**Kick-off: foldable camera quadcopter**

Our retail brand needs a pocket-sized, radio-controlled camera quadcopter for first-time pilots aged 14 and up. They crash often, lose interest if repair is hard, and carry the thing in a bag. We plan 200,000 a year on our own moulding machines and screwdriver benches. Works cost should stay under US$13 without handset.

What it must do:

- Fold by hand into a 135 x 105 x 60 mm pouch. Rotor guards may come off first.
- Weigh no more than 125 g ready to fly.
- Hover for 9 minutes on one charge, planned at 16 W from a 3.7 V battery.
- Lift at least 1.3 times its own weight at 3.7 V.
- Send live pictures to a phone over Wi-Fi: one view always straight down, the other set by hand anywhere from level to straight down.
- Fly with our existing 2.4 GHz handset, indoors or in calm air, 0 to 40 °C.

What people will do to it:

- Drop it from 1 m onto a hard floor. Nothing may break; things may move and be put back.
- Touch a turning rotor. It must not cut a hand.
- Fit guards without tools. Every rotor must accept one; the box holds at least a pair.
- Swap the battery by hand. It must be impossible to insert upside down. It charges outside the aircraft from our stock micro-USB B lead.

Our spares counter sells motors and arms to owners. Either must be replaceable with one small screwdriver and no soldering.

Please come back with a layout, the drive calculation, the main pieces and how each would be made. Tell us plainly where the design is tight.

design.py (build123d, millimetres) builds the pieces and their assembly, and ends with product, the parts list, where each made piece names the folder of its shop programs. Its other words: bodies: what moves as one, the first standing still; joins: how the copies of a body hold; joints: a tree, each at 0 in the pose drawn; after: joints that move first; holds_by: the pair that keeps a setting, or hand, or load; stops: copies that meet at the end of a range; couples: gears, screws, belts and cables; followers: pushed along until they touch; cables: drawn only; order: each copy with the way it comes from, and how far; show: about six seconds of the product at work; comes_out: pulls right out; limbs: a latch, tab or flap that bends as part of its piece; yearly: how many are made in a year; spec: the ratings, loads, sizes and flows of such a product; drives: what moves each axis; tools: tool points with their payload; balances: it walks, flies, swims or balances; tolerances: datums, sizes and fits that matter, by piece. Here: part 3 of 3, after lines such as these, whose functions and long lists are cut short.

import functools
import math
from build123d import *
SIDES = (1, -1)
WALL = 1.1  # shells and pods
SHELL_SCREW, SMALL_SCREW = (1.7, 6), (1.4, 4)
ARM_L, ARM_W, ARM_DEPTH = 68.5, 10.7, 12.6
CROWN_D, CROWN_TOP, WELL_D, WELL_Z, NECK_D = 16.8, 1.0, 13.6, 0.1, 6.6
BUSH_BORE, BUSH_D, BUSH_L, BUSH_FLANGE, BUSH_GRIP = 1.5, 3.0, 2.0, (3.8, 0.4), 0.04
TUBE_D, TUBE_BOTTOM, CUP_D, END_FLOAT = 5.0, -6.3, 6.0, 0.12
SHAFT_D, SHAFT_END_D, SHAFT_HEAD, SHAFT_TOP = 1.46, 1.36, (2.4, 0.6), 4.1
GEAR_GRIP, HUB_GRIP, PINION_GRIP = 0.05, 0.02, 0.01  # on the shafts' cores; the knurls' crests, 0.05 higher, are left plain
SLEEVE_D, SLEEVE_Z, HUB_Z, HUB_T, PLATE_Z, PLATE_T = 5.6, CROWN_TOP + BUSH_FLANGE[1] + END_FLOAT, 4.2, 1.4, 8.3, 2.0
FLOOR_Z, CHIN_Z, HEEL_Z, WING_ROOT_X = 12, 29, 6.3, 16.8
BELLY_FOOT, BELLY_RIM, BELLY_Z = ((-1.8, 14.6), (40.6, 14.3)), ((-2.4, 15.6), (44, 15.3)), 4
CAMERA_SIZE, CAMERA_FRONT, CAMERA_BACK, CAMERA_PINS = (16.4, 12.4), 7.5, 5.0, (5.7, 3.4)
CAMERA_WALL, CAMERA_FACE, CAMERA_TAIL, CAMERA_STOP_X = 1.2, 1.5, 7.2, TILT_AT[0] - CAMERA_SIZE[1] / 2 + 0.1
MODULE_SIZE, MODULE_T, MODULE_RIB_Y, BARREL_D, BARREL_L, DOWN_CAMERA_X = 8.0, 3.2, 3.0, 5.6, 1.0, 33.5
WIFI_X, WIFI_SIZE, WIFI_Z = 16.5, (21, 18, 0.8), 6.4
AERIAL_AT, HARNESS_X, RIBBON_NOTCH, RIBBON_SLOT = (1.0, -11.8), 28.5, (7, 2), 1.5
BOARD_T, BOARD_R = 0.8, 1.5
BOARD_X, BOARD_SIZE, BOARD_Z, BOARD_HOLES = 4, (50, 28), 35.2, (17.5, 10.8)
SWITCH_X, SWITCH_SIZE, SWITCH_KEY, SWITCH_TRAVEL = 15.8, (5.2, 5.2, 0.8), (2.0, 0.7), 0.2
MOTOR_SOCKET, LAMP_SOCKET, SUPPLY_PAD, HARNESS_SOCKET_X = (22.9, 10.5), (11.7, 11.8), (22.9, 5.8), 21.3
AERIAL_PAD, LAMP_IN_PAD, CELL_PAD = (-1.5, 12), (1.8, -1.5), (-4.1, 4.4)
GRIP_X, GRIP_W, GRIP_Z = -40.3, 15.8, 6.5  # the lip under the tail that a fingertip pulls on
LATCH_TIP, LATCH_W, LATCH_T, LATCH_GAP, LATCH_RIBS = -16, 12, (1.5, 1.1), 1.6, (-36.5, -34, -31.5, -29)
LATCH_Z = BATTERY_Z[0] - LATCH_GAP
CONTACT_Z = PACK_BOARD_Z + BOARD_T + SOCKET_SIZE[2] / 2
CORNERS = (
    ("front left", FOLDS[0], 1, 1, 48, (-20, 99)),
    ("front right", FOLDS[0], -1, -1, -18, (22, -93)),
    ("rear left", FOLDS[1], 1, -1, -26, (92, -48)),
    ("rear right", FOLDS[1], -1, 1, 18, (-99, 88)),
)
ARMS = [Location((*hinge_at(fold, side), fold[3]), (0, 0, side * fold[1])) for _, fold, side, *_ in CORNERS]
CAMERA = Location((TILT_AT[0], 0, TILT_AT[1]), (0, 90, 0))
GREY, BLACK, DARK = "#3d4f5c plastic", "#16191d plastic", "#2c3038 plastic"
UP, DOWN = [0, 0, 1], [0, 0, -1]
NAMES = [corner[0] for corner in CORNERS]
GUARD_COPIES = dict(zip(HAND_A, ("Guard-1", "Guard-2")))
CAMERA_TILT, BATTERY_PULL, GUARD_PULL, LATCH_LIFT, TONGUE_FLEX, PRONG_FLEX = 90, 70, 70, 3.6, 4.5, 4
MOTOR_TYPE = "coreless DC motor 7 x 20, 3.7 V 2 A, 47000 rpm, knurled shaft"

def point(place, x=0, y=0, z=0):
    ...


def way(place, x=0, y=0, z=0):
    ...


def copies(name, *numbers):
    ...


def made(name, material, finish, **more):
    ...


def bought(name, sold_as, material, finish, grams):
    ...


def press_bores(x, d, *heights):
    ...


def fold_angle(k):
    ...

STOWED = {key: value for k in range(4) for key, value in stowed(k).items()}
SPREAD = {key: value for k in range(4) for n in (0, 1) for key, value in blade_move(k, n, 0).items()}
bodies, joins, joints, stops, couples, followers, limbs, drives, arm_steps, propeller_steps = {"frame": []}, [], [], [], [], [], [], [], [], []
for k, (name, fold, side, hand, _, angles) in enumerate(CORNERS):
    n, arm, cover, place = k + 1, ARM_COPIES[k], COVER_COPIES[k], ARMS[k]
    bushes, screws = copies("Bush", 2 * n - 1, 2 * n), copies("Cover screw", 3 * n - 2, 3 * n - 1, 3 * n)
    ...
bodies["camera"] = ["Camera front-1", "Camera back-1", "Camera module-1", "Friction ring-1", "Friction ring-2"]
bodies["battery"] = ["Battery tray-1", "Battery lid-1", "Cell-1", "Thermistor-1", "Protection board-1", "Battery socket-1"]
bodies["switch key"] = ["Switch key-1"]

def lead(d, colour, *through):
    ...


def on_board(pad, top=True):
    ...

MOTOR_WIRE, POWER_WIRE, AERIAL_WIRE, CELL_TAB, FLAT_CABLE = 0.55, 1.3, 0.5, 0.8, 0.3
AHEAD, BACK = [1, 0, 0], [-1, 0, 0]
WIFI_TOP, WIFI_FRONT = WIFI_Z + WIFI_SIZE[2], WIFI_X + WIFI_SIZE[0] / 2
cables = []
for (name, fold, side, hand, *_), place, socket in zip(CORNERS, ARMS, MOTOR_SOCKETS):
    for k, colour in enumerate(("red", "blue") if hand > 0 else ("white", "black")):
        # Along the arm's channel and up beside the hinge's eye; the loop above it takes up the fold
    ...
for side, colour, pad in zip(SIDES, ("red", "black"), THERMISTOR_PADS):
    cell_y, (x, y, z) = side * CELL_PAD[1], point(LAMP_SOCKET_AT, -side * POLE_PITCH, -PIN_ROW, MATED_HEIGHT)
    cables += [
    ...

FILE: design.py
for y, colour in zip((-1.5, -0.5, 0.5, 1.5), ("red", "black", "yellow", "white")):
    # The harness hangs 55 out of the floor; it is plugged in with the belly box aside, and coiled over the Wi-Fi board
    lane, z = 0.6 * y, FLOOR_Z - 1.2
    cables += [lead(MOTOR_WIRE, colour, ("frame", (BOARD_X + HARNESS_SOCKET_X + 2.5, y, BOARD_Z + BOARD_T + 1.5), AHEAD), ("frame", (33, lane, 31), DOWN), ("frame", (32, lane, 21), DOWN),
                    ("frame", (HARNESS_X + 0.5, lane, FLOOR_Z + 0.8), DOWN), ("frame", (25.5, 1 + lane, z), (-1, 0.5, 0)), ("frame", (14, 6 + lane, z), BACK), ("frame", (8 - lane, 0, z), (0, -1, 0)),
                    ("frame", (14, -6 - lane, z), AHEAD), ("frame", (24, -6.5 - lane, z - 1), AHEAD), ("frame", (27.4 + lane, -3.2, WIFI_TOP + 1.8), (0, 1, 0)),
                    ("frame", (24, y, WIFI_TOP + 1.5), BACK), ("frame", (WIFI_X + 5, y, WIFI_TOP + 1.5), BACK))]
cables += [
    lead(FLAT_CABLE, "#b06a20", ("frame", (WIFI_FRONT - 0.2, -3, WIFI_TOP + 0.5), AHEAD), ("frame", (DOWN_CAMERA_X - MODULE_SIZE / 2, -3, WIFI_TOP + 0.5), AHEAD)),
    # The front camera's cable loops up behind it, to let it tilt
    lead(FLAT_CABLE, "#b06a20", ("frame", (WIFI_FRONT - 0.2, 5, WIFI_TOP + 0.5), AHEAD), ("frame", (33, 5, 10), AHEAD), ("frame", (38.5, 3, 9.2), (1, -0.4, 0)), ("frame", (40.2, 1, 12.5), UP),
         ("frame", (42.4, 0, 15.4), AHEAD), ("frame", (43.6, 0, 17), UP), ("frame", (43.7, 0, 23), UP), ("frame", (45.6, 0, 23.8), (1, 0, -1.4)),
         ("camera", point(CAMERA, RIBBON_SLOT - 0.4, 0, -CAMERA_BACK), (1, 0, -0.8)), ("camera", point(CAMERA, RIBBON_SLOT + 0.8, 0, CAMERA_FRONT - CAMERA_FACE - MODULE_T), AHEAD)),
    lead(AERIAL_WIRE, "white", ("frame", on_board(AERIAL_PAD), UP), ("frame", (-2, 14.6, 39), BACK), ("frame", (-15, 14.6, 38.6), BACK), ("frame", (-21.5, 7, 38.6), (-0.3, -1, 0))),
    # The Wi-Fi aerial sticks out under the right side
    lead(AERIAL_WIRE, "#d8d2bc", ("frame", (WIFI_FRONT - WIFI_SIZE[0], -6.5, WIFI_TOP - 0.2), BACK), ("frame", (*AERIAL_AT, BELLY_Z + WALL / 2), (0, -0.55, -1)),
         ("frame", (2.8, -15.9, 2.7), (0.6, -0.8, 0)), ("frame", (8.9, -21.7, 2.3), (0.8, -0.6, -0.1)), ("frame", (15.5, -25.4, 1), (0.9, -0.4, -0.2))),
]

product = {
    "name": "Folding camera quadcopter",
    "yearly": 200000,
    "pieces": {
        **made("Top shell", "ABS", GREY), **made("Lower shell", "ABS", GREY), **made("Belly box", "ABS", BLACK),
        **made("Nose insert", "PC", "#241d1f plastic"), **made("Strip lens", "PC", "#7a1418 plastic"), **made("Tail window", "PC", "#5a1418 plastic"),
        **made("Camera front", "ABS", BLACK), **made("Camera back", "ABS", BLACK),
        **made("Battery tray", "ABS", BLACK), **made("Battery lid", "ABS", BLACK),
        **made("Arm A", "ABS", GREY), **made("Arm B", "ABS", GREY), **made("Front cover", "ABS", GREY), **made("Rear cover", "ABS", GREY),
        **made("Guard", "PP", DARK), **made("Hub", "ABS", DARK), **made("Hub plate", "ABS", DARK), **made("Blade CW", "PP", DARK), **made("Blade CCW", "PP", DARK),
        **made("Pinion", "PA6", "white plastic"), **made("Crown gear", "acetal (POM)", BLACK), **made("Rotor shaft", "stainless steel 304", "stainless steel"),
        **made("Flight board", "FR4", "green"), **made("Lamp board", "FR4", "green"), **made("Protection board", "FR4", "green"),
        **made("Foam pad", "foam", "black foam"), **made("Motor pad", "rubber EPDM", "black rubber"),
        **bought("Friction ring", "O-ring 4 x 1, silicone 50 Shore A", "silicone", "black rubber", 0.015),
        **bought("Motor", MOTOR_TYPE, "steel", "steel", 3.6),
        **bought("Motor shaft", MOTOR_TYPE, "steel", "steel", 0.14),
        **bought("Bush", "flanged sintered bronze bush 1.5 x 3 x 2", "bronze", "bronze", 0.08),
        **bought("Camera module", "CMOS camera module 8 x 8 on flat cable, 2.8 V 0.1 W", "plastic", "black plastic", 0.4),
        **bought("Wi-Fi board", "Wi-Fi video module 2.4 GHz for two cameras, 3.7 V 1 W", "FR4", "blue plastic", 1.8),
        **bought("Cell", "lithium polymer pouch cell 802250, 3.7 V 800 mAh 20C", "aluminium", "aluminium", 17),
        **bought("Thermistor", "NTC thermistor 10k, film type, on leads", "plastic", "#b06a20 plastic", 0.03),
        **bought("Motor socket", "PicoBlade 1.25 header, 2-pole 2 A, upright", "PA6", "white plastic", 0.06), **bought("Motor plug", "PicoBlade 1.25 plug, 2-pole 2 A", "PA6", "white plastic", 0.04),
        **bought("Lamp socket", "PicoBlade 1.25 header, 3-pole, upright", "PA6", "white plastic", 0.08), **bought("Lamp plug", "PicoBlade 1.25 plug, 3-pole", "PA6", "white plastic", 0.05),
        **bought("Battery socket", "2-pole blade socket 10 A, board mount", "PA6", "black plastic", 0.3),
        **bought("Battery plug", "2-pole blade plug 10 A, panel mount", "PA6", "black plastic", 0.4),
        **bought("Power switch", "tactile switch 5.2 x 5.2 x 1.5, 50 mA", "steel", "steel", 0.08),
        **bought("Switch key", "tactile switch 5.2 x 5.2 x 1.5, 50 mA", "brass", "brass", 0.02),
        **{name: {"bought": "TAPPING {}x{}".format(*SMALL_SCREW), "finish": "blackened steel"} for name in ("Cover screw", "Hub screw", "Board screw")},
        **{name: {"bought": "TAPPING {}x{}".format(*SHELL_SCREW), "finish": "blackened steel"} for name in ("Shell screw", "Belly screw")},
    },
    "tolerances": {
        "Hub": press_bores(0, SHAFT_END_D - HUB_GRIP, (SLEEVE_Z + SHAFT_TOP) / 2),
        **{name: press_bores(ARM_L, BUSH_D - BUSH_GRIP, CROWN_TOP - BUSH_L / 2, TUBE_BOTTOM + BUSH_L / 2) for name in ("Arm A", "Arm B")},
    },

    "bodies": bodies,
    "joins": joins + [
        ["Strip lens-1", "Top shell-1", "glue"], ["Tail window-1", "Top shell-1", "glue"], ["Lamp board-1", "Lower shell-1", "glue"], ["Battery plug-1", "Lower shell-1", "glue"],
        ["Wi-Fi board-1", "Belly box-1", "glue"], ["Camera back-1", "Camera front-1", "glue"], ["Camera module-1", "Camera front-1", "glue"], ["Camera module-2", "Belly box-1", "glue"],
        ["Power switch-1", "Flight board-1", "solder"], ["Battery socket-1", "Protection board-1", "solder"],
        ["Lamp socket-1", "Flight board-1", "solder"], ["Lamp plug-1", "Lamp socket-1", "press"],
        ["Foam pad-1", "Flight board-1", "glue"], ["Cell-1", "Battery tray-1", "glue"], ["Thermistor-1", "Cell-1", "glue"],  # all by double-sided tape; the pad covers the barometer
        ["Battery lid-1", "Battery tray-1", "weld"],  # ultrasonic; the rim is drawn as it is after its ridge has melted
    ],
    "joints": joints + [
        # Both rings hold the camera, each squeezed by a fifth between the case and the lugs of belly box and lower shell; they are drawn round
        {"name": "camera tilt", "type": "hinge", "on": "frame", "moves": "camera", "at": point(CAMERA), "axis": [0, 1, 0], "range": [0, CAMERA_TILT], "holds_by": ["Friction ring-1", "Belly box-1"]},
        {"name": "battery", "type": "slide", "on": "frame", "moves": "battery", "at": [0, 0, CONTACT_Z], "axis": [-1, 0, 0], "range": [0, BATTERY_PULL], "comes_out": True,
         "after": {"battery latch": LATCH_LIFT}, "holds_by": ["Battery tray-1", "Lower shell-1"]},
        {"name": "switch", "type": "slide", "on": "frame", "moves": "switch key", "at": [SWITCH_X, 0, BOARD_Z], "axis": DOWN, "range": [0, SWITCH_TRAVEL]},
    ],
    "stops": stops + [
        {"joint": "camera tilt", "at": 0, "between": ["Camera front-1", "Lower shell-1"]},
        {"joint": "camera tilt", "at": CAMERA_TILT, "between": ["Camera front-1", "Belly box-1"]},
        {"joint": "battery", "at": 0, "between": ["Battery tray-1", "Battery plug-1"]},
        {"joint": "switch", "at": SWITCH_TRAVEL, "between": ["Switch key-1", "Power switch-1"]},
    ],
    "couples": couples,
    "limbs": limbs + [
        {"name": "battery latch", "of": "Battery tray-1", "box": [[GRIP_X + 0.1, -LATCH_W / 2 - 0.4, LATCH_Z - 3], [LATCH_TIP + 0.4, LATCH_W / 2 + 0.4, LATCH_Z + 0.4]],
         "at": [GRIP_X + 0.1, 0, LATCH_Z - LATCH_T[0] / 2], "axis": [0, -1, 0], "range": [0, LATCH_LIFT]},
    ],
    "followers": followers,
    "drives": drives,
    "tools": [{"on": "Camera front-1", "at": point(CAMERA, 0, 0, CAMERA_FRONT), "payload_kg": 0}],
    "balances": True,
    # Rails: cell 3.7 V 8.4 A, through the protection board (cut-off at 16 A, 13 A at the least), the blade plug and two 1.3 leads to the flight board;
    #   switched 3.7 V 0.4 A from the power latch, which the button starts; 3.0 V 60 mA from the regulator; 2.8 V 70 mA on the Wi-Fi board;
    #   5 V 0.25 A from the micro-USB B socket to the charger in the battery, which watches a thermistor taped to the cell.
    # Motors: the cell's rail and one low-side MOSFET each (Q1 to Q4, PWM, freewheel diode), by a keyed plug and two 0.55 leads through hinge and arm.
    #   A blocked winding (0.48 ohm) would take 6 A: each MOSFET has a shunt, by which the controller holds its motor to 2 A and cuts a stalled one after 0.2 s.
    # Motion sensor and barometer: 3.0 V and I2C on the flight board. Radio: 3.0 V and SPI, with a wire aerial under the roof.
    # Wi-Fi board: switched rail and UART by the four-wire harness. Cameras: 2.8 V and video by one flat cable each.
    # Nose lamps: switched rail and Q7, by a keyed plug and two 0.55 leads. Red strip: two LEDs on a pin of the controller.
    # Stop: the button, the handset's stop command, a stall or a lost signal turns all four MOSFETs off. There are no brakes, encoders or fans.
    "cables": cables,
    # The body is built upside down in the top shell. The battery plug's leads are soldered to the flight board on the bench; every other lead is plugged in before its shell closes
    "order": [
        {"put": ["Top shell-1"]},
        {"put": ["Strip lens-1"], "from": DOWN, "travel": 30},
        {"put": ["Tail window-1"], "path": [[4, 0, 0], [0, 0, -30]]},
        {"group": "flight board", "steps": [{"put": ["Flight board-1"]}, {"put": ["Power switch-1", "Switch key-1"], "from": UP, "travel": 4}, {"put": ["Foam pad-1"], "from": UP, "travel": 5},
                                            {"put": [*copies("Motor socket", 1, 2, 3, 4), "Lamp socket-1"], "from": DOWN, "travel": 5}]},
        {"put": ["@flight board"], "from": DOWN, "travel": 30},
        {"put": copies("Board screw", 1, 2), "from": DOWN, "travel": 25},
        *arm_steps,
        *[{"put": [f"@{name} arm"], "from": DOWN, "travel": 30} for name in NAMES],
        {"put": [*copies("Motor plug", 1, 2, 3, 4), "Lamp plug-1"], "from": DOWN, "travel": 20},
        {"group": "lower shell", "steps": [{"put": ["Lower shell-1"]}, {"put": ["Battery plug-1"], "from": UP, "travel": 25}, {"put": ["Lamp board-1"], "from": UP, "travel": 12},
                                           {"put": ["Nose insert-1"], "from": UP, "travel": 15}]},
        {"put": ["@lower shell"], "from": DOWN, "travel": 40},
        {"put": copies("Shell screw", 1, 2, 3, 4), "from": DOWN, "travel": 10},
        {"group": "camera", "steps": [{"put": ["Camera front-1"]}, {"put": ["Camera module-1"], "from": [-1, 0, 0], "travel": 10}, {"put": ["Camera back-1"], "from": [-1, 0, 0], "travel": 8},
                                      *[{"put": [f"Friction ring-{n}"], "from": [0, side, 0], "travel": 5} for n, side in enumerate(SIDES, 1)]]},
        {"put": ["@camera"], "from": DOWN, "travel": 20},
        {"group": "belly box", "steps": [{"put": ["Belly box-1"]}, {"put": ["Camera module-2", "Wi-Fi board-1"], "from": UP, "travel": 18}]},
        {"put": ["@belly box"], "from": DOWN, "travel": 20},
        {"put": copies("Belly screw", 1, 2, 3), "from": DOWN, "travel": 10},
        *propeller_steps,
        {"group": "battery", "steps": [
            {"put": ["Battery tray-1"]},
            {"put": ["Cell-1"], "from": UP, "travel": 12},
            {"put": ["Thermistor-1"], "from": UP, "travel": 4},
            {"group": "protection", "steps": [{"put": ["Protection board-1"]}, {"put": ["Battery socket-1"], "from": UP, "travel": 5}]},
            {"put": ["@protection"], "from": UP, "travel": 10},
            {"put": ["Battery lid-1"], "from": UP, "travel": 8}]},
        {"put": ["@battery"], "from": [-1, 0, 0], "travel": BATTERY_PULL},
        *[{"put": [copy], "from": way(ARMS[k], 1), "travel": 15} for k, copy in GUARD_COPIES.items()],
    ],
    "show": [
        {"move": STOWED, "seconds": 0.6},
        *[{"move": {f"{NAMES[k]} fold": fold_angle(k) * shut for k in pair}, "seconds": 0.6} for pair, shut in (((2, 3), 1), ((0, 1), 1), ((0, 1), 0), ((2, 3), 0))],
        {"move": {**{f"{NAMES[k]} guard": 0 for k in GUARD_COPIES}, **SPREAD, "switch": SWITCH_TRAVEL}, "seconds": 0.6},
        {"light": True, "seconds": 0.2},
        {"move": {**{f"{name} rotor": -hand * 1800 for name, _, _, hand, *_ in CORNERS}, "camera tilt": CAMERA_TILT, "switch": 0}, "seconds": 2.6, "steady": True},
    ],
    "spec": {"grams": 101, "volts": 3.7, "watts": 16, "run_hours": 0.15},
}
